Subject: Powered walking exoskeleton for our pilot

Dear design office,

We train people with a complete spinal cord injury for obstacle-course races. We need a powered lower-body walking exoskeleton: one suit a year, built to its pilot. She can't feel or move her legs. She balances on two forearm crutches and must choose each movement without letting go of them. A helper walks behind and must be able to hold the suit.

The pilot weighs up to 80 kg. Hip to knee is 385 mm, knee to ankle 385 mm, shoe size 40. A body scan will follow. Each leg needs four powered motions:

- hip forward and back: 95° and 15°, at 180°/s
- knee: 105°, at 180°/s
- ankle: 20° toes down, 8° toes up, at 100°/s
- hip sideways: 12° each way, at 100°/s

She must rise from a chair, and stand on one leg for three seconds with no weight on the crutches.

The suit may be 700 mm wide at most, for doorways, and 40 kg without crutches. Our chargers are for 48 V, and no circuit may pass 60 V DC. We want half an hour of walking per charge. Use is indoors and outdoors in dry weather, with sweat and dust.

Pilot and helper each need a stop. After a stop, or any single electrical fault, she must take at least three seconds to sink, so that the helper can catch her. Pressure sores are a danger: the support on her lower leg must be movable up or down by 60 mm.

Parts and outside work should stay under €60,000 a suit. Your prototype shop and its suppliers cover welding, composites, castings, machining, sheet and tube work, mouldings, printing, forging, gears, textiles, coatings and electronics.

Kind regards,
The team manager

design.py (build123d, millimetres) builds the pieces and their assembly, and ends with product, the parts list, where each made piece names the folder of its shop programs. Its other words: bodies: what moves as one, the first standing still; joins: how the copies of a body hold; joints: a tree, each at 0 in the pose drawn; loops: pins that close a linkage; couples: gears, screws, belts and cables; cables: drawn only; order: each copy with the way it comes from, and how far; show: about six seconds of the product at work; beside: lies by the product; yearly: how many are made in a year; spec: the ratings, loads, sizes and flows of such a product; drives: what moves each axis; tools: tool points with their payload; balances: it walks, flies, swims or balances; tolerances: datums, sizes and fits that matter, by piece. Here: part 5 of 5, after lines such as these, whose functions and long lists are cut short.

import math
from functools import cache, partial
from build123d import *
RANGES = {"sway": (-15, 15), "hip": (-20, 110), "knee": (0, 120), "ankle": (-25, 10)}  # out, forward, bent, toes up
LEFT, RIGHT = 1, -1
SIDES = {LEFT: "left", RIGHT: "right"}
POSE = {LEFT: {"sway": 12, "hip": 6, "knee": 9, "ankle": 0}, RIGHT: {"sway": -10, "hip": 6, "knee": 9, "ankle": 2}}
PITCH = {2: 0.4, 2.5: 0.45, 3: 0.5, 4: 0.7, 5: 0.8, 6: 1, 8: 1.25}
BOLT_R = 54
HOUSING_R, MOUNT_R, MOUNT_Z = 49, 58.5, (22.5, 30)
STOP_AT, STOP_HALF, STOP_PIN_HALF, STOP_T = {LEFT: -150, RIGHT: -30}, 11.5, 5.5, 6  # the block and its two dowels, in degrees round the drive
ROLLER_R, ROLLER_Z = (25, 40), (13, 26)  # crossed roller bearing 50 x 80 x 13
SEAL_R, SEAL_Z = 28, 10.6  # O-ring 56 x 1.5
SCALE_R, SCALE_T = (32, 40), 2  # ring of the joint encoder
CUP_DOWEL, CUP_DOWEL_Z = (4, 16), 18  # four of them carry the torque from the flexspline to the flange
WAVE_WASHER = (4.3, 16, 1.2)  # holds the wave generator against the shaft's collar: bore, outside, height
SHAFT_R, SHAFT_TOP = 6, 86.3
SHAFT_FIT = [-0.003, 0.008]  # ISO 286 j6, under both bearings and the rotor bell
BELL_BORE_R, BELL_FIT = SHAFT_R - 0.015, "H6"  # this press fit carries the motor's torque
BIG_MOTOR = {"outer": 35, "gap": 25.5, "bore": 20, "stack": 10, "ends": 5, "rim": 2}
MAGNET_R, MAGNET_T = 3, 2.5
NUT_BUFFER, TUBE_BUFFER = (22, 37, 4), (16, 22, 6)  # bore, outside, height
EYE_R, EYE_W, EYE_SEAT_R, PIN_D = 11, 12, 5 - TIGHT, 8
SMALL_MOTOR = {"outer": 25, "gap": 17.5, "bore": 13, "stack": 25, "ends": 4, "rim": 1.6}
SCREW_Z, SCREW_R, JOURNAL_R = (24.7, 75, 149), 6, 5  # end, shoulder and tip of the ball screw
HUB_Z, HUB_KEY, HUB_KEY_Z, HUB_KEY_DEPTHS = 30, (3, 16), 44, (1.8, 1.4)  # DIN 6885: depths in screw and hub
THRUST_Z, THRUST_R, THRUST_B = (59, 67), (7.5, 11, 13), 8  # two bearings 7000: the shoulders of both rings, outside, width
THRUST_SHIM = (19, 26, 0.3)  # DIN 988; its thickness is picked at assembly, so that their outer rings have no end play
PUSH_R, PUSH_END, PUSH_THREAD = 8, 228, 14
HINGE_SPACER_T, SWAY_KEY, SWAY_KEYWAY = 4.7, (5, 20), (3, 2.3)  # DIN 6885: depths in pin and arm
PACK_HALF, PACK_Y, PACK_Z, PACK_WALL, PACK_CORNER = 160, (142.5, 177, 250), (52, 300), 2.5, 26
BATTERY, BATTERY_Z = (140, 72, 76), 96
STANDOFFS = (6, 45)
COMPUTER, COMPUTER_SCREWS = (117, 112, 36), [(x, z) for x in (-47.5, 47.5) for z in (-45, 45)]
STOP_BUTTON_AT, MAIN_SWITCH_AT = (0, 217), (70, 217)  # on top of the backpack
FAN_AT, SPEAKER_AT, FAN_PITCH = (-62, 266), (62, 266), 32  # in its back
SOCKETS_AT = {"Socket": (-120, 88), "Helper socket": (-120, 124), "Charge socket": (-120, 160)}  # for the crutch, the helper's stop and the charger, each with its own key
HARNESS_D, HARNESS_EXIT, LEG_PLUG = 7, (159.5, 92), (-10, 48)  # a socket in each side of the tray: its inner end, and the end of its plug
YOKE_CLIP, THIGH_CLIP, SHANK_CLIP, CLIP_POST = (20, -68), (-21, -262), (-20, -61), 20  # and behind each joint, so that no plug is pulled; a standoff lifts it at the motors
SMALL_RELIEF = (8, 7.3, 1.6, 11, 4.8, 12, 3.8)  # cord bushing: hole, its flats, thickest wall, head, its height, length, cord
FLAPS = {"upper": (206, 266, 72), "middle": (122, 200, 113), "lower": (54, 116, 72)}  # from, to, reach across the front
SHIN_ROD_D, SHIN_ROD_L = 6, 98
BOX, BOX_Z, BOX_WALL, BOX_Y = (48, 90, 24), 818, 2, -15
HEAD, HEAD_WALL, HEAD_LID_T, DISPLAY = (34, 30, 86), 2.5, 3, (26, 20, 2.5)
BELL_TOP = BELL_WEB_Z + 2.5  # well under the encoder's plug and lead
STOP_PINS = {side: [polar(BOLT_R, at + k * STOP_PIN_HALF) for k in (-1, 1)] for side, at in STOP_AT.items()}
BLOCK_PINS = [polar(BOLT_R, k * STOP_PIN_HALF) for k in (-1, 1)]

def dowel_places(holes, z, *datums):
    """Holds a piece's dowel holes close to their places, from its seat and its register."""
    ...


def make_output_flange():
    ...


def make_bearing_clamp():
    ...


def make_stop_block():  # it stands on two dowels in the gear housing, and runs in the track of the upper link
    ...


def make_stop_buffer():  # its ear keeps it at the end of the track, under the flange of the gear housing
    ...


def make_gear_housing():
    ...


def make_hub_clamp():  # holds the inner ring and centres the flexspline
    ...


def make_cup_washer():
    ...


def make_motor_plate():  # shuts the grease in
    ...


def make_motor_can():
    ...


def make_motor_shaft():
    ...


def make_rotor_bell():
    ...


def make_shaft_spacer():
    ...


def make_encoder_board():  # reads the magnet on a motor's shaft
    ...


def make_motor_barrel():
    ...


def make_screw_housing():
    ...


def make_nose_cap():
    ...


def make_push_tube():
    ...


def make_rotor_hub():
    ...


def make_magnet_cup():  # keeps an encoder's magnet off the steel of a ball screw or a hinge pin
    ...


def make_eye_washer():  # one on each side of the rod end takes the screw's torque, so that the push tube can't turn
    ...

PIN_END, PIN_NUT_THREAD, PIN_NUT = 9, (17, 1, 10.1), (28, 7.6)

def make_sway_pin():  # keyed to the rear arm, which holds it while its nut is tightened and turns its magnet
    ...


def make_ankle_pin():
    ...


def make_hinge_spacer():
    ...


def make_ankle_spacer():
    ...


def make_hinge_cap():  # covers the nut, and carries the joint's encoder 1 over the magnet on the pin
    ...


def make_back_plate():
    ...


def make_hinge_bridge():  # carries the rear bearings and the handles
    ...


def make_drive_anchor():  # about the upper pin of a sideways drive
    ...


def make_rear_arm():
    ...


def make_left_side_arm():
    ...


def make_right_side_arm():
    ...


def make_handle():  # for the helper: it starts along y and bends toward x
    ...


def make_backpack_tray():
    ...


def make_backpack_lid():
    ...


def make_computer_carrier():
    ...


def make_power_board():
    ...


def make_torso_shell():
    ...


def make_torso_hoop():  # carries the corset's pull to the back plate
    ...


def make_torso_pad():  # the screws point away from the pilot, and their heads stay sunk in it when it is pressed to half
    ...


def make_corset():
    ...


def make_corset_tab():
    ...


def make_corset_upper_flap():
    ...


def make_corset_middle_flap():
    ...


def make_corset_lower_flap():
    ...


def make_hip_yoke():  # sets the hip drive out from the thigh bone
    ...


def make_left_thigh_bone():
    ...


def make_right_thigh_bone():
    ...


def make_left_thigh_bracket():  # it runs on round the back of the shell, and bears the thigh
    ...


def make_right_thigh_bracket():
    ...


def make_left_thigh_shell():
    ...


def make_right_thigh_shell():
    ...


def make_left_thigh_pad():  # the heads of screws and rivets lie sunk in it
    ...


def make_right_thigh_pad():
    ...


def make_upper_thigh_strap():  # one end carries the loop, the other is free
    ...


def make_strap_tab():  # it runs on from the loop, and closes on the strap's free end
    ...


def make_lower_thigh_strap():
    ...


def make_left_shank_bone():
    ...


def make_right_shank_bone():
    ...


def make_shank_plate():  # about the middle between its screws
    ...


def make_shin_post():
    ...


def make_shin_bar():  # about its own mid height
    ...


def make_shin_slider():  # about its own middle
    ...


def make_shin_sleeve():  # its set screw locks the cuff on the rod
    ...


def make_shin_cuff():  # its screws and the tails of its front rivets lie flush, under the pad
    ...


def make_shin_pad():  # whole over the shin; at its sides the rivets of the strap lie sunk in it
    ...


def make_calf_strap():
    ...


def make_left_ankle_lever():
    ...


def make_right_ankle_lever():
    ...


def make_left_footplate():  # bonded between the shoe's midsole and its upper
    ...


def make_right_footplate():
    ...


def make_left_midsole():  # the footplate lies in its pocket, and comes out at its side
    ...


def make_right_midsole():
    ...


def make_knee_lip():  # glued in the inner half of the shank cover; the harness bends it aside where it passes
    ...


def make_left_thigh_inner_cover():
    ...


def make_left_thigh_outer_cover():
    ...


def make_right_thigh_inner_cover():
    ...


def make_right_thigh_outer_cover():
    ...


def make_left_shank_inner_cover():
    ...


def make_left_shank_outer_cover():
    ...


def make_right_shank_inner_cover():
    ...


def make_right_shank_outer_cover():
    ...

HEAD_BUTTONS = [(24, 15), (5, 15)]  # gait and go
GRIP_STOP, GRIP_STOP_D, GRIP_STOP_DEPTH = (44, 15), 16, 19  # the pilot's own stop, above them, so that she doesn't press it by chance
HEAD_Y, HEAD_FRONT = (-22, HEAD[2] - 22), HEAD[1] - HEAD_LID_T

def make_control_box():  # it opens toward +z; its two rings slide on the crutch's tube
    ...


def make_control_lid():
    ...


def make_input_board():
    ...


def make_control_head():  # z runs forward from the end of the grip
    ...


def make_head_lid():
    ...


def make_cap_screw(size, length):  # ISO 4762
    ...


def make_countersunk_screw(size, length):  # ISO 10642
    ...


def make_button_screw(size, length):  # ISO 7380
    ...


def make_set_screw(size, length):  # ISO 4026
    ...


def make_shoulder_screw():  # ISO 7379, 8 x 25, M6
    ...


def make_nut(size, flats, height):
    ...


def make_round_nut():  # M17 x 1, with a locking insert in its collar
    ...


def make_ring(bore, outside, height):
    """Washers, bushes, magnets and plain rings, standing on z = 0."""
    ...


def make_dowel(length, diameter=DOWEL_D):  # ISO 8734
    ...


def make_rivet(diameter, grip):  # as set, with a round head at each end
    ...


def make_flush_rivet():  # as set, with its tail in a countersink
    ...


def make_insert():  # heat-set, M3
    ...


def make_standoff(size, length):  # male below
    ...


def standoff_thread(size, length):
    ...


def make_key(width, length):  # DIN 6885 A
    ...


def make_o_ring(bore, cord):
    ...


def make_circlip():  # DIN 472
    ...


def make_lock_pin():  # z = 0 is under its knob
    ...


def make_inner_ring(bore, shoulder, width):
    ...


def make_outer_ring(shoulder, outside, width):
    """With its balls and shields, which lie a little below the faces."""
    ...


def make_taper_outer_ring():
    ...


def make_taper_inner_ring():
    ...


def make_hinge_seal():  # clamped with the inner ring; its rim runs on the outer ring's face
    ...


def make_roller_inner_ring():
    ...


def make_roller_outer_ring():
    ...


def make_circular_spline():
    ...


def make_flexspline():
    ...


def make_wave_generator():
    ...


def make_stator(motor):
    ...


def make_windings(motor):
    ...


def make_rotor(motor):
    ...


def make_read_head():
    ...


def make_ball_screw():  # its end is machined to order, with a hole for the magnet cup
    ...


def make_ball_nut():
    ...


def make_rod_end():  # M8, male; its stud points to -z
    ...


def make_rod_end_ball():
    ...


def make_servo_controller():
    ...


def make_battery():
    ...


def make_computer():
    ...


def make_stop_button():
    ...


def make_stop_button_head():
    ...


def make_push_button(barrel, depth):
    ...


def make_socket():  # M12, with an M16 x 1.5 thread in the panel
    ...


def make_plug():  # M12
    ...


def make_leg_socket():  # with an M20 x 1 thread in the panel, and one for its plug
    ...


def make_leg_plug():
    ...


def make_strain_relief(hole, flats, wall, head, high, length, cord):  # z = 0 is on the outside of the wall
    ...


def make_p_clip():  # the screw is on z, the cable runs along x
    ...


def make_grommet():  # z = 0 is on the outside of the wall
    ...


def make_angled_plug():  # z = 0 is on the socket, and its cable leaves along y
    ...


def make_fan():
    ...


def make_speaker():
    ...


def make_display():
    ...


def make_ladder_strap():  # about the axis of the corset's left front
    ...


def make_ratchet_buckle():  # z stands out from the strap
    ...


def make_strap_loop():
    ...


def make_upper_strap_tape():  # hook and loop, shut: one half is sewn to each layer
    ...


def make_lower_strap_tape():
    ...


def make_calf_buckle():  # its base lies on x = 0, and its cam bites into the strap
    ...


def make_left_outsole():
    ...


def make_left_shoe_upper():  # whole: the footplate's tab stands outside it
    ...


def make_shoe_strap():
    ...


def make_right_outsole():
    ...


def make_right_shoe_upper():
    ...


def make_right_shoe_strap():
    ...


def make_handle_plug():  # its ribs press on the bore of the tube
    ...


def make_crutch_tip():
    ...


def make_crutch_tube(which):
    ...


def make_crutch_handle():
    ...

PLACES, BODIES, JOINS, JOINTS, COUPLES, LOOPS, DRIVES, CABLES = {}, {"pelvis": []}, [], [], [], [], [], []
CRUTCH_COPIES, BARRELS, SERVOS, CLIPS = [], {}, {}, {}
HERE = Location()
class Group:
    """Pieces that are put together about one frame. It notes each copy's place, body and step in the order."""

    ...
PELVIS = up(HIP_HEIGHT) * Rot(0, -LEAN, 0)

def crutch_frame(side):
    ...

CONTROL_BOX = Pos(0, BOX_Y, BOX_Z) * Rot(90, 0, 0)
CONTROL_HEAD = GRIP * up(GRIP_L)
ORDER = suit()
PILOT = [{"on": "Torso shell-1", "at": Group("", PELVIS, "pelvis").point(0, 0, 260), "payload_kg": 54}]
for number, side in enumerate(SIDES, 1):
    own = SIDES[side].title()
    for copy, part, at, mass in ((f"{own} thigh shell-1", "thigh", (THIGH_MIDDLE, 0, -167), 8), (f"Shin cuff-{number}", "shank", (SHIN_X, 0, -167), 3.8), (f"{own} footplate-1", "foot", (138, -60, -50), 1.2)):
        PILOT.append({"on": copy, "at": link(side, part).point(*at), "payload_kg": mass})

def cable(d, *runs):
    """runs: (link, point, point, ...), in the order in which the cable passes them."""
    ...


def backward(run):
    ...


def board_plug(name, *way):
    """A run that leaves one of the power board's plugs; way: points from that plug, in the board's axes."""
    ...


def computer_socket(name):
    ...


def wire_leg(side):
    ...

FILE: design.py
def wire_backpack():
    pelvis, world, crutch = Group("", PELVIS, "pelvis"), Group("", HERE, "pelvis"), Group("", crutch_frame(RIGHT) * CONTROL_BOX, "pelvis")
    wall, top = PACK_Y[2] - PACK_WALL, PACK_Z[1]
    cable(6, board_plug("battery", *((0, -out, 4) for out in (16, 32, 40))), (pelvis, *((BATTERY[0] / 2 + out, 218, BATTERY_Z) for out in (2, 0))))
    for name, d, high in (("computer", 4, 11), ("data", 3, 4.3)):
        cable(d, board_plug(name, (0, 0, high), (0, 0, high + 3), (-12, 0, high + 12), (-21, -2, 2), (-4, -2, -13)), backward(computer_socket(name)))

    # All that sits in the lid comes to one keyed plug, by a loop that lets the lid be laid aside.
    fork = (-106, wall - 6, 190)
    cable(7, board_plug("lid", (0, 0, 10), (0, 0, 12), (0, -16, 26)), (pelvis, (-88, 232, 110), (-112, 216, 84), (-142, 216, 110), (-144, 226, 160), (-132, 238, 186), fork))
    cable(3.5, (pelvis, fork, (-90, wall - 5, 192), (-38, wall - 6, 196), (-14, wall - 9, 226), (0, 230, 247), (*STOP_BUTTON_AT, top - 47)))
    cable(3, (pelvis, fork, (-90, wall - 5, 188), (-24, wall - 5, 192), (30, wall - 5, 224), (60, wall - 5, 240), (MAIN_SWITCH_AT[0], 226, 258), (*MAIN_SWITCH_AT, top - 29), (*MAIN_SWITCH_AT, top - 26)))
    for core in (-1, 1):
        cable(1.5, (pelvis, fork, *((x + core, y, z) for x, y, z in [(-98, wall - 4, 232), (-84, wall - 16, 258), (FAN_AT[0], wall - 15, FAN_AT[1]), (FAN_AT[0], wall - 10, FAN_AT[1])])))
        cable(1.5, (pelvis, fork, *((x, y, z + core) for x, y, z in [(-90, wall - 4, 184), (-16, wall - 4, 188), (42, wall - 4, 223), (72, wall - 4, 236), (74, wall - 9, 256), (SPEAKER_AT[0], wall - 10, SPEAKER_AT[1]), (SPEAKER_AT[0], wall - 5, SPEAKER_AT[1])])))
    for x, z in SOCKETS_AT.values():
        cable(3, (pelvis, fork, (x + 16, wall - 14, z + 14), (x + 8, PACK_Y[2] - 28, z + 4), (x, PACK_Y[2] - 22, z), (x, PACK_Y[2] - 19, z)))

    leads = [[(x, PACK_Y[2] + out, z) for out in (44, 50)] + [(x - 24, PACK_Y[2] + 76, z - 34)] for x, z in SOCKETS_AT.values()]
    cable(3.5, (pelvis, *leads[0]), (world, (-280, 300, 830), (-340, 200, 740), (-335, 100, 635), (-330, 0, 515), (-350, -110, 440), (-368, -195, 470)),
          (crutch, (20, -180, 24), (0, -75, 15), (0, -BOX[1] / 2 - 6, 15), (0, -BOX[1] / 2 + 10, 15)))
    cable(4, (pelvis, *leads[1]), (world, (-300, 300, 880), (-400, 180, 750), (-450, 100, 690), (-530, 80, 575), (-550, 60, 430), (-565, 50, 290), (-590, 50, 245), (-610, 50, 330),
                                   (-635, 50, 412), (-715, 50, 360), (-805, 50, 330), (-885, 50, 380), (-940, 50, 480)))  # trails to the helper's stop button
    head, split = Group("", crutch_frame(RIGHT) * CONTROL_HEAD, "pelvis"), (0, -8, 15)
    cable(3.5, (crutch, (0, BOX[1] / 2 - 10, 15), (0, BOX[1] / 2 + 5, 15), (0, BOX[1] / 2 + 8, 15), (0, 72, 40), (0, 64, 100)), (head, (0, -46, 12), (0, -30, 15), (0, -27, 15), (0, -14, 15), split))
    cable(2, (head, split, (-6, 6, 11), (-3, 26, 12), (-5, 44, 9), (-4, 52, 11), *((0, HEAD_Y[1] - DISPLAY[2] - under, HEAD_FRONT / 2) for under in (4, 0))))  # display
    for y, z in HEAD_BUTTONS:
        for core in (-1.5, 1.5):
            cable(1, (head, split, (-3, y - 5, z + core), *((HEAD[0] / 2 - 14 - out, y, z + core) for out in (2, 0))))
    for core in (-2.25, -0.75, 0.75, 2.25):  # both contacts of the pilot's stop
        cable(1, (head, split, (-7, 10, 18 + core), (-8, 39, 15 + core), *((HEAD[0] / 2 - GRIP_STOP_DEPTH - out, GRIP_STOP[0], GRIP_STOP[1] + core) for out in (2, 0))))


for leg_side in SIDES:
    wire_leg(leg_side)
wire_backpack()


def stride(**angles):
    """Joint values for a posture; angles: axis=(left, right) from upright."""
    return {f"{SIDES[side]} {axis}": angle - POSE[side][axis] for axis, pair in angles.items() for side, angle in zip(SIDES, pair)}


SHOW = [
    {"move": stride(sway=(0, -7), hip=(4, 4), knee=(12, 6), ankle=(3, 2)), "seconds": 0.9},
    {"move": stride(sway=(-1, -7), hip=(36, 0), knee=(72, 5), ankle=(9, 2)), "seconds": 0.8},
    {"move": stride(sway=(-2, -6), hip=(24, -14), knee=(8, 12), ankle=(4, 6)), "seconds": 0.7},
    {"move": stride(sway=(-7, 4), hip=(2, 40), knee=(6, 80), ankle=(2, -16)), "seconds": 0.9},
    {"move": stride(sway=(-7, 2), hip=(-14, 26), knee=(20, 8), ankle=(-18, 5)), "seconds": 0.7},
    {"move": stride(sway=(-1, -7), hip=(30, 2), knee=(70, 6), ankle=(6, 2)), "seconds": 0.9},
    {"move": stride(sway=(1, -8), hip=(6, 5), knee=(14, 8), ankle=(2, 2)), "seconds": 0.6},
    {"move": stride(**{axis: (POSE[LEFT][axis], POSE[RIGHT][axis]) for axis in RANGES}), "seconds": 0.9},
]


def copies(name, piece):
    return [place * piece for place in PLACES[name]]


if __name__ == "__main__":
    assembly = Compound(children=[
        *copies("Back plate", make_back_plate()),  # Back plate
        *copies("Dowel 6x20", make_dowel(20)),  # Dowel 6x20
        *copies("Hinge bridge", make_hinge_bridge()),  # Hinge bridge
        *copies("Hinge bearing outer ring", make_taper_outer_ring()),  # Hinge bearing outer ring
        *copies("Hinge bearing inner ring", make_taper_inner_ring()),  # Hinge bearing inner ring
        *copies("Hinge seal", make_hinge_seal()),  # Hinge seal
        *copies("Sway pin", make_sway_pin()),  # Sway pin
        *copies("Hinge spacer", make_hinge_spacer()),  # Hinge spacer
        *copies("Key 5x20", make_key(*SWAY_KEY)),  # Key 5x20
        *copies("Rear arm", make_rear_arm()),  # Rear arm
        *copies("Screw housing", make_screw_housing()),  # Screw housing
        *copies("Nut buffer", make_ring(*NUT_BUFFER)),  # Nut buffer
        *copies("Thrust bearing outer ring", make_outer_ring(2 * THRUST_R[0], 2 * THRUST_R[2], THRUST_B)),  # Thrust bearing outer ring
        *copies("Thrust bearing inner ring", make_inner_ring(2 * JOURNAL_R, 2 * THRUST_R[0], THRUST_B)),  # Thrust bearing inner ring
        *copies("Thrust shim", make_ring(*THRUST_SHIM)),  # Thrust shim
        *copies("Circlip", make_circlip()),  # Circlip
        *copies("Ball screw", make_ball_screw()),  # Ball screw
        *copies("Ball nut", make_ball_nut()),  # Ball nut
        *copies("Push tube", make_push_tube()),  # Push tube
        *copies("Tube buffer", make_ring(*TUBE_BUFFER)),  # Tube buffer
        *copies("Button screw M4x12", make_button_screw(4, 12)),  # Button screw M4x12
        *copies("Key 3x16", make_key(*HUB_KEY)),  # Key 3x16
        *copies("Rotor hub", make_rotor_hub()),  # Rotor hub
        *copies("Small rotor", make_rotor(SMALL_MOTOR)),  # Small rotor
        *copies("Thin nut M10x1", make_nut(10, 16, 5)),  # Thin nut M10x1
        *copies("Magnet cup", make_magnet_cup()),  # Magnet cup
        *copies("Encoder magnet", make_ring(0, 2 * MAGNET_R, MAGNET_T)),  # Encoder magnet
        *copies("Motor barrel", make_motor_barrel()),  # Motor barrel
        *copies("Encoder board", make_encoder_board()),  # Encoder board
        *copies("Cap screw M2x4", make_cap_screw(2, 4)),  # Cap screw M2x4
        *copies("Small stator", make_stator(SMALL_MOTOR)),  # Small stator
        *copies("Small windings", make_windings(SMALL_MOTOR)),  # Small windings
        *copies("Nose cap", make_nose_cap()),  # Nose cap
        *copies("Guide bush", make_ring(16, 18, 15)),  # Guide bush
        *copies("Wiper", make_o_ring(2 * PUSH_R, 1.5)),  # Wiper
        *copies("Button screw M3x6", make_button_screw(3, 6)),  # Button screw M3x6
        *copies("Rod end", make_rod_end()),  # Rod end
        *copies("Rod end ball", make_rod_end_ball()),  # Rod end ball
        *copies("Eye washer", make_eye_washer()),  # Eye washer
        *copies("Thin nut M8", make_nut(8, 13, 4)),  # Thin nut M8
        *copies("Drive anchor", make_drive_anchor()),  # Drive anchor
        *copies("Eye bush", make_ring(PIN_D, 10, EYE_W)),  # Eye bush
        *copies("Shoulder screw", make_shoulder_screw()),  # Shoulder screw
        *copies("Cap screw M6x20", make_cap_screw(6, 20)),  # Cap screw M6x20
        *copies("Cap screw M6x35", make_cap_screw(6, 35)),  # Cap screw M6x35
        *copies("Round nut", make_round_nut()),  # Round nut
        *copies("Hinge cap", make_hinge_cap()),  # Hinge cap
        *copies("Cap screw M2.5x8", make_cap_screw(2.5, 8)),  # Cap screw M2.5x8
        *copies("Hinge encoder", make_ring(0, 8, 6)),  # Hinge encoder
        *copies("Handle", make_handle()),  # Handle
        *copies("Handle plug", make_handle_plug()),  # Handle plug
        *copies("Cap screw M5x40", make_cap_screw(5, 40)),  # Cap screw M5x40
        *copies("Servo controller", make_servo_controller()),  # Servo controller
        *copies("Cap screw M3x8", make_cap_screw(3, 8)),  # Cap screw M3x8
        *copies("Battery", make_battery()),  # Battery
        *copies("Cap screw M4x10", make_cap_screw(4, 10)),  # Cap screw M4x10
        *copies("Standoff M3x6", make_standoff(3, STANDOFFS[0])),  # Standoff M3x6
        *copies("Power board", make_power_board()),  # Power board
        *copies("Standoff M3x45", make_standoff(3, STANDOFFS[1])),  # Standoff M3x45
        *copies("Computer carrier", make_computer_carrier()),  # Computer carrier
        *copies("Computer", make_computer()),  # Computer
        *copies("Button screw M3x8", make_button_screw(3, 8)),  # Button screw M3x8
        *copies("Backpack tray", make_backpack_tray()),  # Backpack tray
        *copies("Insert M3", make_insert()),  # Insert M3
        *copies("Leg socket", make_leg_socket()),  # Leg socket
        *copies("Panel nut M20x1", make_nut(20, 24, 4)),  # Panel nut M20x1
        *copies("Leg plug", make_leg_plug()),  # Leg plug
        *copies("Torso shell", make_torso_shell()),  # Torso shell
        *copies("Torso pad", make_torso_pad()),  # Torso pad
        *copies("Corset", make_corset()),  # Corset
        *copies("Corset tab", make_corset_tab()),  # Corset tab
        *copies("Large washer M4", make_ring(4.3, 12, 1)),  # Large washer M4
        *copies("Torso hoop", make_torso_hoop()),  # Torso hoop
        *copies("Button screw M4x16", make_button_screw(4, 16)),  # Button screw M4x16
        *copies("Corset upper flap", make_corset_upper_flap()),  # Corset upper flap
        *copies("Corset middle flap", make_corset_middle_flap()),  # Corset middle flap
        *copies("Corset lower flap", make_corset_lower_flap()),  # Corset lower flap
        *copies("Ladder strap", make_ladder_strap()),  # Ladder strap
        *copies("Ratchet buckle", make_ratchet_buckle()),  # Ratchet buckle
        *copies("Large washer M5", make_ring(5.3, 15, 1)),  # Large washer M5
        *copies("Button screw M5x25", make_button_screw(5, 25)),  # Button screw M5x25
        *copies("Backpack lid", make_backpack_lid()),  # Backpack lid
        *copies("Speaker", make_speaker()),  # Speaker
        *copies("Stop button", make_stop_button()),  # Stop button
        *copies("Stop button head", make_stop_button_head()),  # Stop button head
        *copies("Panel nut M22", make_nut(22, 27, 6)),  # Panel nut M22
        *copies("Main switch", make_push_button(16, 26)),  # Main switch
        *copies("Panel nut M16x1", make_nut(16, 19, 3)),  # Panel nut M16x1
        *copies("Socket", make_socket()),  # Socket
        *copies("Helper socket", make_socket()),  # Helper socket
        *copies("Charge socket", make_socket()),  # Charge socket
        *copies("Panel nut M16x1.5", make_nut(16, 19, 3)),  # Panel nut M16x1.5
        *copies("Fan", make_fan()),  # Fan
        *copies("Button screw M3x16", make_button_screw(3, 16)),  # Button screw M3x16

        *copies("Nut M3", make_nut(3, 5.5, 2.4)),  # Nut M3
        *copies("Plug", make_plug()),  # Plug
        *copies("Helper plug", make_plug()),  # Helper plug
        *copies("Left side arm", make_left_side_arm()),  # Left side arm
        *copies("Gear housing", make_gear_housing()),  # Gear housing
        *copies("Roller bearing outer ring", make_roller_outer_ring()),  # Roller bearing outer ring
        *copies("Roller bearing inner ring", make_roller_inner_ring()),  # Roller bearing inner ring
        *copies("Bearing clamp", make_bearing_clamp()),  # Bearing clamp
        *copies("Stop block", make_stop_block()),  # Stop block
        *copies("Stop buffer", make_stop_buffer()),  # Stop buffer
        *copies("Read head", make_read_head()),  # Read head
        *copies("Cap screw M2x3", make_cap_screw(2, 3)),  # Cap screw M2x3
        *copies("Output flange", make_output_flange()),  # Output flange
        *copies("Encoder ring", make_ring(2 * SCALE_R[0], 2 * SCALE_R[1], SCALE_T)),  # Encoder ring
        *copies("Flange seal", make_o_ring(2 * SEAL_R, 1.5)),  # Flange seal
        *copies("Countersunk screw M4x10", make_countersunk_screw(4, 10)),  # Countersunk screw M4x10
        *copies("Hub clamp", make_hub_clamp()),  # Hub clamp
        *copies("Flexspline", make_flexspline()),  # Flexspline
        *copies("Dowel 4x16", make_dowel(CUP_DOWEL[1], CUP_DOWEL[0])),  # Dowel 4x16
        *copies("Cup washer", make_cup_washer()),  # Cup washer
        *copies("Cap screw M4x20", make_cap_screw(4, 20)),  # Cap screw M4x20
        *copies("Circular spline", make_circular_spline()),  # Circular spline
        *copies("Cap screw M4x16", make_cap_screw(4, 16)),  # Cap screw M4x16
        *copies("Motor plate", make_motor_plate()),  # Motor plate
        *copies("Motor bearing outer ring", make_outer_ring(14.9, 21, 5)),  # Motor bearing outer ring
        *copies("Motor bearing inner ring", make_inner_ring(12, 14.9, 5)),  # Motor bearing inner ring
        *copies("Motor shaft", make_motor_shaft()),  # Motor shaft
        *copies("Shaft spacer", make_shaft_spacer()),  # Shaft spacer
        *copies("Rotor bell", make_rotor_bell()),  # Rotor bell
        *copies("Large rotor", make_rotor(BIG_MOTOR)),  # Large rotor
        *copies("Key 4x10", make_key(4, 10)),  # Key 4x10
        *copies("Wave generator", make_wave_generator()),  # Wave generator
        *copies("Penny washer M4", make_ring(*WAVE_WASHER)),  # Penny washer M4
        *copies("Cap screw M4x8", make_cap_screw(4, 8)),  # Cap screw M4x8
        *copies("Motor can", make_motor_can()),  # Motor can
        *copies("Large stator", make_stator(BIG_MOTOR)),  # Large stator
        *copies("Large windings", make_windings(BIG_MOTOR)),  # Large windings
        *copies("Cap screw M3x20", make_cap_screw(3, 20)),  # Cap screw M3x20
        *copies("Hip yoke", make_hip_yoke()),  # Hip yoke
        *copies("Cap screw M4x25", make_cap_screw(4, 25)),  # Cap screw M4x25
        *copies("Left thigh bone", make_left_thigh_bone()),  # Left thigh bone
        *copies("Dowel 6x16", make_dowel(16)),  # Dowel 6x16
        *copies("Dowel 6x30", make_dowel(30)),  # Dowel 6x30
        *copies("Cap screw M6x18", make_cap_screw(6, 18)),  # Cap screw M6x18
        *copies("Left shank bone", make_left_shank_bone()),  # Left shank bone
        *copies("Ankle spacer", make_ankle_spacer()),  # Ankle spacer
        *copies("Left ankle lever", make_left_ankle_lever()),  # Left ankle lever
        *copies("Countersunk screw M4x12", make_countersunk_screw(4, 12)),  # Countersunk screw M4x12
        *copies("Ankle pin", make_ankle_pin()),  # Ankle pin
        *copies("Left shank inner cover", make_left_shank_inner_cover()),  # Left shank inner cover
        *copies("Left shank outer cover", make_left_shank_outer_cover()),  # Left shank outer cover
        *copies("Left thigh inner cover", make_left_thigh_inner_cover()),  # Left thigh inner cover
        *copies("Left thigh outer cover", make_left_thigh_outer_cover()),  # Left thigh outer cover
        *copies("Left thigh bracket", make_left_thigh_bracket()),  # Left thigh bracket
        *copies("Countersunk screw M5x16", make_countersunk_screw(5, 16)),  # Countersunk screw M5x16
        *copies("Left thigh shell", make_left_thigh_shell()),  # Left thigh shell
        *copies("Left thigh pad", make_left_thigh_pad()),  # Left thigh pad
        *copies("Button screw M5x8", make_button_screw(5, 8)),  # Button screw M5x8
        *copies("Upper thigh strap", make_upper_thigh_strap()),  # Upper thigh strap
        *copies("Strap tab", make_strap_tab()),  # Strap tab
        *copies("Strap loop", make_strap_loop()),  # Strap loop
        *copies("Lower thigh strap", make_lower_thigh_strap()),  # Lower thigh strap
        *copies("Upper strap tape", make_upper_strap_tape()),  # Upper strap tape
        *copies("Lower strap tape", make_lower_strap_tape()),  # Lower strap tape
        *copies("Rivet 4x5", make_rivet(4, 5)),  # Rivet 4x5
        *copies("Shin post", make_shin_post()),  # Shin post
        *copies("Shank plate", make_shank_plate()),  # Shank plate
        *copies("Shin bar", make_shin_bar()),  # Shin bar
        *copies("Shin slider", make_shin_slider()),  # Shin slider
        *copies("Shin sleeve", make_shin_sleeve()),  # Shin sleeve
        *copies("Shin cuff", make_shin_cuff()),  # Shin cuff
        *copies("Shin pad", make_shin_pad()),  # Shin pad
        *copies("Calf strap", make_calf_strap()),  # Calf strap
        *copies("Calf buckle", make_calf_buckle()),  # Calf buckle
        *copies("Rivet 3x5", make_rivet(3, 5)),  # Rivet 3x5
        *copies("Flush rivet", make_flush_rivet()),  # Flush rivet
        *copies("Shin rod", make_dowel(SHIN_ROD_L - 3)),  # Shin rod
        *copies("Set screw M4x4", make_set_screw(4, 4)),  # Set screw M4x4
        *copies("Lock pin", make_lock_pin()),  # Lock pin
        *copies("Left outsole", make_left_outsole()),  # Left outsole
        *copies("Left midsole", make_left_midsole()),  # Left midsole
        *copies("Left footplate", make_left_footplate()),  # Left footplate
        *copies("Left shoe upper", make_left_shoe_upper()),  # Left shoe upper
        *copies("Left shoe strap", make_shoe_strap()),  # Left shoe strap
        *copies("Button screw M5x16", make_button_screw(5, 16)),  # Button screw M5x16
        *copies("Cap screw M8x25", make_cap_screw(8, 25)),  # Cap screw M8x25
        *copies("P-clip", make_p_clip()),  # P-clip
        *copies("Standoff M4x20", make_standoff(4, CLIP_POST)),  # Standoff M4x20
        *copies("Grommet", make_grommet()),  # Grommet
        *copies("Knee lip", make_knee_lip()),  # Knee lip
        *copies("Angled plug", make_angled_plug()),  # Angled plug
        *copies("Button screw M4x10", make_button_screw(4, 10)),  # Button screw M4x10
        *copies("Right side arm", make_right_side_arm()),  # Right side arm
        *copies("Right thigh bone", make_right_thigh_bone()),  # Right thigh bone
        *copies("Right shank bone", make_right_shank_bone()),  # Right shank bone
        *copies("Right ankle lever", make_right_ankle_lever()),  # Right ankle lever
        *copies("Right shank inner cover", make_right_shank_inner_cover()),  # Right shank inner cover
        *copies("Right shank outer cover", make_right_shank_outer_cover()),  # Right shank outer cover
        *copies("Right thigh inner cover", make_right_thigh_inner_cover()),  # Right thigh inner cover
        *copies("Right thigh outer cover", make_right_thigh_outer_cover()),  # Right thigh outer cover
        *copies("Right thigh bracket", make_right_thigh_bracket()),  # Right thigh bracket
        *copies("Right thigh shell", make_right_thigh_shell()),  # Right thigh shell
        *copies("Right thigh pad", make_right_thigh_pad()),  # Right thigh pad
        *copies("Right outsole", make_right_outsole()),  # Right outsole
        *copies("Right midsole", make_right_midsole()),  # Right midsole
        *copies("Right footplate", make_right_footplate()),  # Right footplate
        *copies("Right shoe upper", make_right_shoe_upper()),  # Right shoe upper
        *copies("Right shoe strap", make_right_shoe_strap()),  # Right shoe strap
        *copies("Crutch lower tube", make_crutch_tube("lower")),  # Crutch lower tube
        *copies("Crutch upper tube", make_crutch_tube("upper")),  # Crutch upper tube
        *copies("Crutch tip", make_crutch_tip()),  # Crutch tip
        *copies("Crutch handle", make_crutch_handle()),  # Crutch handle
        *copies("Reflector", make_ring(0, 19.8, 2.5)),  # Reflector
        *copies("Control box", make_control_box()),  # Control box
        *copies("Input board", make_input_board()),  # Input board
        *copies("Small strain relief", make_strain_relief(*SMALL_RELIEF)),  # Small strain relief
        *copies("Control lid", make_control_lid()),  # Control lid
        *copies("Countersunk screw M3x8", make_countersunk_screw(3, 8)),  # Countersunk screw M3x8
        *copies("Set screw M3x8", make_set_screw(3, 8)),  # Set screw M3x8
        *copies("Control head", make_control_head()),  # Control head
        *copies("Thumb button", make_push_button(12, 14)),  # Thumb button
        *copies("Grip stop", make_push_button(GRIP_STOP_D, GRIP_STOP_DEPTH)),  # Grip stop
        *copies("Panel nut M12", make_nut(12, 14, 2)),  # Panel nut M12
        *copies("Head lid", make_head_lid()),  # Head lid
        *copies("Display", make_display()),  # Display
    ])


def made(material, finish, *names):
    return {name: {"folder": name.lower().replace(" ", "_"), "material": material, "finish": finish} for name in names}


def both(*names):
    return [f"{side} {name}" for name in names for side in ("Left", "Right")]


def unit(name, material, finish, grams, **more):
    """A bought unit; grams: {piece: its mass}."""
    return {piece: {"bought": name, "material": material, "finish": finish, "grams": mass, **more} for piece, mass in grams.items()}


def thread(male, d, pitch, z0, z1, at=(0, 0)):
    return {"male": male, "d": d, "pitch": pitch, "from": [*at, z0], "to": [*at, z1]}


STANDARDS = {"Cap screw": "ISO4762", "Countersunk screw": "ISO10642", "Button screw": "ISO7380", "Set screw": "ISO4026", "Thin nut": "ISO4035", "Nut": "ISO4032"}
FASTENERS = {name: {"bought": f"{STANDARDS[kind]} {size}"} for name in PLACES for kind, _, size in [name.rpartition(" ")] if kind in STANDARDS}
BLACK, COVER_PAINT = "#1b1b1d plastic", "#2a2b2f paint"
LASTED_UPPER = "shoemaker's high-top upper, lasted, with insole, laces and ankle strap"
M12_KEYS = ("A-coded, 8 poles", "B-coded, 4 poles", "T-coded, 63 V 12 A")

product = {
    "name": "Powered walking exoskeleton",
    "yearly": 1,
    "pieces": {
        **made("aluminium 7075-T6", "aluminium", "Back plate", "Hinge bridge", "Drive anchor", "Rear arm", "Hip yoke", "Shin post", "Shank plate", "Shin bar", "Shin slider", "Hinge cap", "Hinge spacer", "Ankle spacer",
               *both("side arm", "thigh bone", "thigh bracket", "shank bone", "ankle lever", "footplate"),
               "Output flange", "Gear housing", "Motor plate", "Motor can", "Rotor bell",
               "Motor barrel", "Screw housing", "Nose cap", "Push tube", "Rotor hub", "Magnet cup"),
        **made("stainless steel 303", "stainless steel", "Motor shaft", "Shaft spacer", "Cup washer", "Shin sleeve"),
        **made("alloy steel 42CrMo4", "steel", "Hub clamp"),  # bar as sold, quenched and tempered; it lies in the gear's grease
        **made("alloy steel 42CrMo4", "blackened steel", "Sway pin", "Ankle pin", "Bearing clamp", "Stop block"),  # bar as sold, quenched and tempered
        **made("aluminium 7075-T6", "#1b1b1d paint", "Torso hoop"),
        **made("acetal (POM)", "white plastic", "Eye washer", "Stop buffer"),
        **made("aluminium 6061-T6", "aluminium", "Handle"),
        **made("aluminium 5052-H32", "aluminium", "Computer carrier"),
        **made("PA12", COVER_PAINT, *both("thigh inner cover", "thigh outer cover", "shank inner cover", "shank outer cover"), "Backpack tray", "Backpack lid", "Control box", "Control lid", "Control head", "Head lid"),
        **made("PA12", "#1b1b1d paint", "Torso shell"),
        **made("ABS", BLACK, *both("thigh shell"), "Shin cuff"),
        **made("foam", "#242426 plastic", "Torso pad", *both("thigh pad"), "Shin pad"),
        **made("fabric", "#19191b fabric", "Corset", "Corset tab", *(f"Corset {name} flap" for name in FLAPS), "Upper thigh strap", "Lower thigh strap", "Strap tab", "Calf strap"),
        **made("rubber EPDM", "black rubber", "Knee lip"),
        **made("foam", "#f4f4f6 plastic", *both("midsole")),
        **made("FR4", "green", "Encoder board", "Power board", "Input board"),
        **FASTENERS,
        "Insert M3": {"bought": "INSERT M3x6"},
        **{f"Rivet {size}": {"bought": f"RIVET {size}"} for size in ("3x5", "4x5")},
        **unit("round head rivet 4 x 5, DIN 660, set flush", "aluminium", "aluminium", {"Flush rivet": 0.3}, set=True),
        "Encoder magnet": {"bought": "MAGNET 6x2.5"},
        "Flange seal": {"bought": "ORING 56x1.5"},
        "Wiper": {"bought": "ORING 16x1.5"},
        **{f"Motor bearing {ring} ring": {"bought": "BEARING 6801"} for ring in ("inner", "outer")},
        **unit("taper roller bearing 30203, 17 x 40 x 13.25", "bearing steel 100Cr6", "steel", {"Hinge bearing outer ring": 25, "Hinge bearing inner ring": 50}),  # 18.6 kN static
        **unit("sheet-metal seal ring for a 30203", "steel", "zinc steel", {"Hinge seal": 2.5}),
        **unit("polyurethane buffer washer 22 x 37 x 4, 90 Shore A", "TPU", "black rubber", {"Nut buffer": 3.3}),
        **unit("polyurethane buffer washer 16 x 22 x 6, 90 Shore A", "TPU", "black rubber", {"Tube buffer": 1.3}),
        **unit("angular contact ball bearing 7000, 10 x 26 x 8, sealed, 5 kN dynamic", "bearing steel 100Cr6", "steel", {"Thrust bearing outer ring": 14, "Thrust bearing inner ring": 5}),
        **unit("crossed roller bearing 50 x 80 x 13, both rings in one piece, 20.9 kN static", "bearing steel 100Cr6", "steel", {"Roller bearing outer ring": 156.8, "Roller bearing inner ring": 113.2}),
        **unit("strain wave reducer, cup component set 25, 100 to 1, 67 N m", "alloy steel 42CrMo4", "steel", {"Circular spline": 210, "Flexspline": 84, "Wave generator": 126}),
        **unit("frameless torque motor 70 x 10, bore 40, 0.75 N m", "steel", "steel", {"Large stator": 89.2, "Large rotor": 71.6}),
        **unit("frameless torque motor 70 x 10, bore 40, 0.75 N m", "copper", "copper", {"Large windings": 102.9}),
        **unit("frameless torque motor 50 x 25, bore 26, 0.75 N m", "steel", "steel", {"Small stator": 144, "Small rotor": 79}),
        **unit("frameless torque motor 50 x 25, bore 26, 0.75 N m", "copper", "copper", {"Small windings": 43}),
        **unit("ball screw and nut 12 x 2, thread 74 long, 3.3 kN dynamic, 8.9 kN static", "steel C45", "steel", {"Ball screw": 89}, threads=[thread(True, 10, 1, SCREW_Z[0], HUB_Z + 2)]),
        **unit("ball screw and nut 12 x 2, thread 74 long, 3.3 kN dynamic, 8.9 kN static", "steel C45", "steel", {"Ball nut": 57}),
        **unit("rod end M8, male, right-hand, bore 8, 10 kN", "steel", "blackened steel", {"Rod end": 21.7}, threads=[thread(True, 8, 1.25, -42, -17)]),
        **unit("rod end M8, male, right-hand, bore 8, 10 kN", "steel", "steel", {"Rod end ball": 10.3}),
        **unit("shoulder screw 8 x 25, M6, ISO 7379, 12.9", "steel", "blackened steel", {"Shoulder screw": 17}, threads=[thread(True, 6, 1, -11, -2.6)]),
        **unit("self-locking slotted round nut M17 x 1, 28 x 7.6", "steel", "steel", {"Round nut": 18}, threads=[thread(False, 17, 1, 0, PIN_NUT[1])]),
        **unit("internal circlip 26 x 1.2, DIN 472", "spring steel", "blackened steel", {"Circlip": 1.6}, flexible=True),
        **unit("shim ring 19 x 26 x 0.3, steel, DIN 988", "steel", "steel", {"Thrust shim": 0.6}),
        **unit("large or penny washer M4, 16 x 1.2, zinc steel", "steel", "zinc steel", {"Penny washer M4": 1.8}),
        **unit("large washer M4, ISO 7093", "steel", "zinc steel", {"Large washer M4": 0.8}),
        **unit("large washer M5, ISO 7093", "steel", "zinc steel", {"Large washer M5": 1.2}),
        **{f"Dowel 6x{length}": {"bought": f"hardened dowel pin 6 m6 x {length}, steel, ISO 8734", "material": "bearing steel 100Cr6", "finish": "steel", "grams": round(0.22 * length, 1)} for length in (16, 20, 30)},
        **unit("hardened dowel pin 4 m6 x 16, steel, ISO 8734", "bearing steel 100Cr6", "steel", {"Dowel 4x16": 1.6}),
        **unit("hardened and ground shaft 6 x 95", "hardened shaft steel", "steel", {"Shin rod": 21}),
        **unit("parallel key 4 x 4 x 10, DIN 6885 A", "steel C45", "steel", {"Key 4x10": 1.1}),
        **unit("parallel key 5 x 5 x 20, DIN 6885 A", "steel C45", "steel", {"Key 5x20": 3.7}),
        **unit("parallel key 3 x 3 x 16, DIN 6885 A", "steel C45", "steel", {"Key 3x16": 1.1}),
        **unit("plain bush 16 x 18 x 15, steel-backed PTFE", "steel", "bronze", {"Guide bush": 6}),
        **unit("plain bush 8 x 10 x 12, steel-backed PTFE", "steel", "bronze", {"Eye bush": 2.5}),
        **unit("detent pin 6 x 54 with knob, hardened, 34 kN double shear", "stainless steel 420", "blackened steel", {"Lock pin": 28}),
        **{f"Standoff M{size}x{length}": {"bought": f"hexagon standoff M{size} x {length}, male and female", "material": "brass C360", "finish": "brass", "grams": round(0.022 * size**2 * length, 1),
                                          "threads": [thread(True, size, PITCH[size], -2 * size, 0), thread(False, size, PITCH[size], length - standoff_thread(size, length), length)]}
           for size, length in (*((3, length) for length in STANDOFFS), (4, CLIP_POST))},
        **unit("absolute magnetic ring encoder 64 x 80, 17 bit, 5 V: ring", "stainless steel 430", "dark grey plastic", {"Encoder ring": 24}),
        **unit("absolute magnetic ring encoder 64 x 80, 17 bit, 5 V: read head", "FR4", "green plastic", {"Read head": 3}),
        **unit("miniature absolute magnetic encoder, 8 mm, 12 bit, 5 V", "aluminium", "aluminium", {"Hinge encoder": 2}),
        **unit("servo controller 48 V, 10 A, 25 A peak, EtherCAT, with its own logic supply input and a 20 A feed-through", "aluminium", "dark grey paint", {"Servo controller": 65}),
        **unit("lithium-ion battery pack 48 V 220 Wh, 40 A, in a hard case, with protection board and thermistor", "ABS", BLACK, {"Battery": 1350}),
        **unit("small computer 19 V 28 W", "aluminium", "dark grey paint", {"Computer": 470}, threads=[thread(False, 3, 0.5, 0, 8, spot) for spot in COMPUTER_SCREWS]),
        **unit("slim emergency stop button for a 22.3 hole, head 30, twist to release, 2 NC", "PA6", "yellow plastic", {"Stop button": 35}, threads=[thread(True, 22, 1.5, -13, 0)]),
        **unit("slim emergency stop button for a 22.3 hole, head 30, twist to release, 2 NC", "PA6", "red plastic", {"Stop button head": 10}),
        **unit("latching push switch 16 mm, 60 V 2 A", "stainless steel 303", "stainless steel", {"Main switch": 14}, threads=[thread(True, 16, 1, -14, 0)]),
        **unit("push button 12 mm, 24 V 0.1 A", "PA6", BLACK, {"Thumb button": 4}, threads=[thread(True, 12, 0.75, -8, 0)]),
        **unit("push button 16 mm, 2 NC, 24 V 1 A", "PA6", "red plastic", {"Grip stop": 9}, threads=[thread(True, 16, 1, -14, 0)]),
        **{piece: {"bought": f"panel socket M12, {kind}", "material": "brass C360", "finish": "nickel", "grams": 15, "threads": [thread(True, 16, 1.5, -15, 0), thread(False, 12, 1, -4, 4)]}
           for piece, kind in zip(SOCKETS_AT, M12_KEYS)},
        **{piece: {"bought": f"cable plug M12, {kind}", "material": "brass C360", "finish": BLACK, "grams": 18, "threads": [thread(True, 12, 1, -4, 4)]} for piece, kind in zip(("Plug", "Helper plug"), M12_KEYS)},
        **unit("hybrid panel socket M20, 2 poles of 25 A and 6 for signals, keyed", "aluminium", "nickel", {"Leg socket": 20}, threads=[thread(True, 20, 1, LEG_PLUG[0], 0), thread(True, 20, 1, 3, 13)]),
        **unit("hybrid cable plug M20, 2 poles of 25 A and 6 for signals, keyed, with cord grip", "aluminium", BLACK, {"Leg plug": 30}, threads=[thread(False, 20, 1, 5, 13)]),
        **{f"Panel nut M{size}": {"bought": f"panel nut M{d} x {pitch}", "material": "brass C360", "finish": "nickel", "grams": round(0.05 * d * high, 1), "threads": [thread(False, d, pitch, 0, high)]}
           for size, d, pitch, high in ((22, 22, 1.5, 6), ("20x1", 20, 1, 4), (12, 12, 0.75, 2), ("16x1", 16, 1, 3), ("16x1.5", 16, 1.5, 3))},
        **unit("snap-in cord bushing for an 8 x 7.3 hole and a 3.8 mm cord, 60 N", "PA6", BLACK, {"Small strain relief": 0.5}),
        **unit("rubber grommet for a 12 mm hole, 12 x 8, 2 mm panel", "rubber", "black rubber", {"Grommet": 0.95}, flexible=True),
        **unit("angled hybrid plug for the servo controller, 20 A and bus, keyed, with friction lock and cord grip", "PA6", BLACK, {"Angled plug": 4}),
        **unit("cable clamp for 7 mm, band 10, one M4 screw", "PA6", BLACK, {"P-clip": 0.7}),
        **unit("fan 40 x 10, 5 V 0.5 W", "PBT-GF30", BLACK, {"Fan": 14}),
        **unit("speaker 28 mm, 8 ohm 1 W", "steel", BLACK, {"Speaker": 7}),
        **unit("OLED display module 0.96 inch, 3.3 V, I2C", "glass", "black glass", {"Display": 3}),
        **unit("ladder strap 20 x 165 for a ratchet buckle", "TPU", BLACK, {"Ladder strap": 8}),
        **unit("ratchet buckle 20 mm", "PA6-GF30", "#303033 plastic", {"Ratchet buckle": 22}),
        **unit("strap loop 50 mm", "acetal (POM)", BLACK, {"Strap loop": 4}),
        **unit("cam buckle 38 mm, to rivet on", "acetal (POM)", BLACK, {"Calf buckle": 12}),
        **unit("hook and loop tape 46 x 115, to sew on", "fabric", "#19191b fabric", {"Upper strap tape": 4}),
        **unit("hook and loop tape 46 x 85, to sew on", "fabric", "#19191b fabric", {"Lower strap tape": 3}),
        **{piece: entry for side in SIDES.values() for name, material, finish, part, grams in (
            ("rubber sneaker outsole", "rubber", "#f0288c plastic", "outsole", 130), (LASTED_UPPER, "leather", "#f4f4f6 plastic", "shoe upper", 170), (LASTED_UPPER, "fabric", "#f0288c plastic", "shoe strap", 12))
           for piece, entry in unit(f"{name}, size 40, {side}", material, finish, {f"{side.title()} {part}": grams}).items()},
        **unit("forearm crutch: telescopic tubes 22 and 19, with snap button", "aluminium 6061-T6", "#1c1c1e paint", {"Crutch lower tube": 150, "Crutch upper tube": 135}),
        **unit("forearm crutch: grip and cuff", "PA6-GF30", BLACK, {"Crutch handle": 260}),
        **unit("crutch tip 19 mm", "rubber", "black rubber", {"Crutch tip": 55}),
        **unit("ribbed plug for tube 22 x 3", "LDPE", BLACK, {"Handle plug": 2}),
        **unit("reflector 20 mm", "acrylic", "red plastic", {"Reflector": 1}),
    },
    "bodies": BODIES,
    "joins": JOINS,
    "joints": JOINTS,
    "loops": LOOPS,
    "couples": COUPLES,
    "drives": DRIVES,
    "tools": PILOT,  # her weight, limb by limb, on the pads that bear it
    "balances": True,  # the pilot keeps the balance, on her crutches
    "beside": CRUTCH_COPIES,
    # Supply rails, all from the power board. The battery (48 V, 40 A) is charged in place, through the charge socket, a 3 A fuse and a diode.
    #   Motors, one rail a side: 48 V through a 20 A fuse, a transistor switch and a relay for 200 V DC and 20 A, an XT60 and 2 x 1.5 mm2 (PTFE), from controller to controller.
    #     The computer holds each side to 18 A, 860 W: hip and knee together at 150 N m up to 80 degrees a second. The motors' 20 A are phase current.
    #     Both stop loops also run through the pilot's button at the grip, by four of the crutch plug's eight poles.
    #     Each stop button has two contacts: one loop opens the transistors, the other drops the relays. A supervisor reads both loops and both rails,
    #     and switches on again only when the computer asks, after it has seen each channel open.
    #     30 ms after the relay has dropped, a transistor that needs no supply shorts its side through 0.1 ohm, so that the motors brake as generators.
    #     There are no holding brakes: a knee under 95 N m sinks at about 30 degrees a second, and faster as it folds. Without the crutches and
    #     the helper's handles, the pilot is on the end stops after about 4.5 s. A collar guards the main switch.
    #     Braking current goes back to the battery; above 57 V a chopper burns it in 16.5 ohm (200 W for 5 s).
    #     Its second transistor opens with any stop button or the main switch, and each of its resistors has a thermal fuse.
    #   Logic, 48 V through its own 3 A fuse and the main switch; it stays on in a stop. It feeds each side's controllers (1 A fuse) and two converters:
    #     19 V, 2 A for the supervisor and the computer, which has one EtherCAT line for each side and drives the speaker; 5 V, 1 A for the fan and, fused, the crutch's input board.
    # Each of the eight servo controllers (25 A peak) drives one motor (20 A peak at the hip and knee, held to 12.5 A in the linear drives) by a 4 mm lead,
    # and feeds 5 V to that motor's encoder board and thermistor and to the joint's absolute encoder, by two thin leads.
    # The helper's stop button lies outside the product, at the end of its cable.
    "cables": CABLES,
    "order": ORDER,  # "wound" straps and corset are wrapped round and fastened, "opened" rings are stretched or squeezed in
    "show": SHOW,
    # Each flange is screwed to its hub clamp, and the dowel holes are reamed through both. The pair is marked, parted and washed.
    "tolerances": {"together": [["Output flange", "Hub clamp"]],
                   "Gear housing": dowel_places(STOP_PINS[LEFT] + STOP_PINS[RIGHT], MOUNT_Z[0] + 1, (HOUSING_R + 1, 0, MOUNT_Z[0]), (ROLLER_R[1], 0, ROLLER_Z[1] - 2)),
                   "Stop block": dowel_places(BLOCK_PINS, STOP_T / 2, (BOLT_R, 0, STOP_T)),
                   "Motor shaft": {"features": [{"at": [SHAFT_R, 0, BELL_TOP], "size": SHAFT_FIT}]},
                   "Rotor bell": {"features": [{"at": [BELL_BORE_R, 0, BELL_TOP], "size": BELL_FIT}]}},
    "spec": {"grams": 31000, "volts": 48},
}
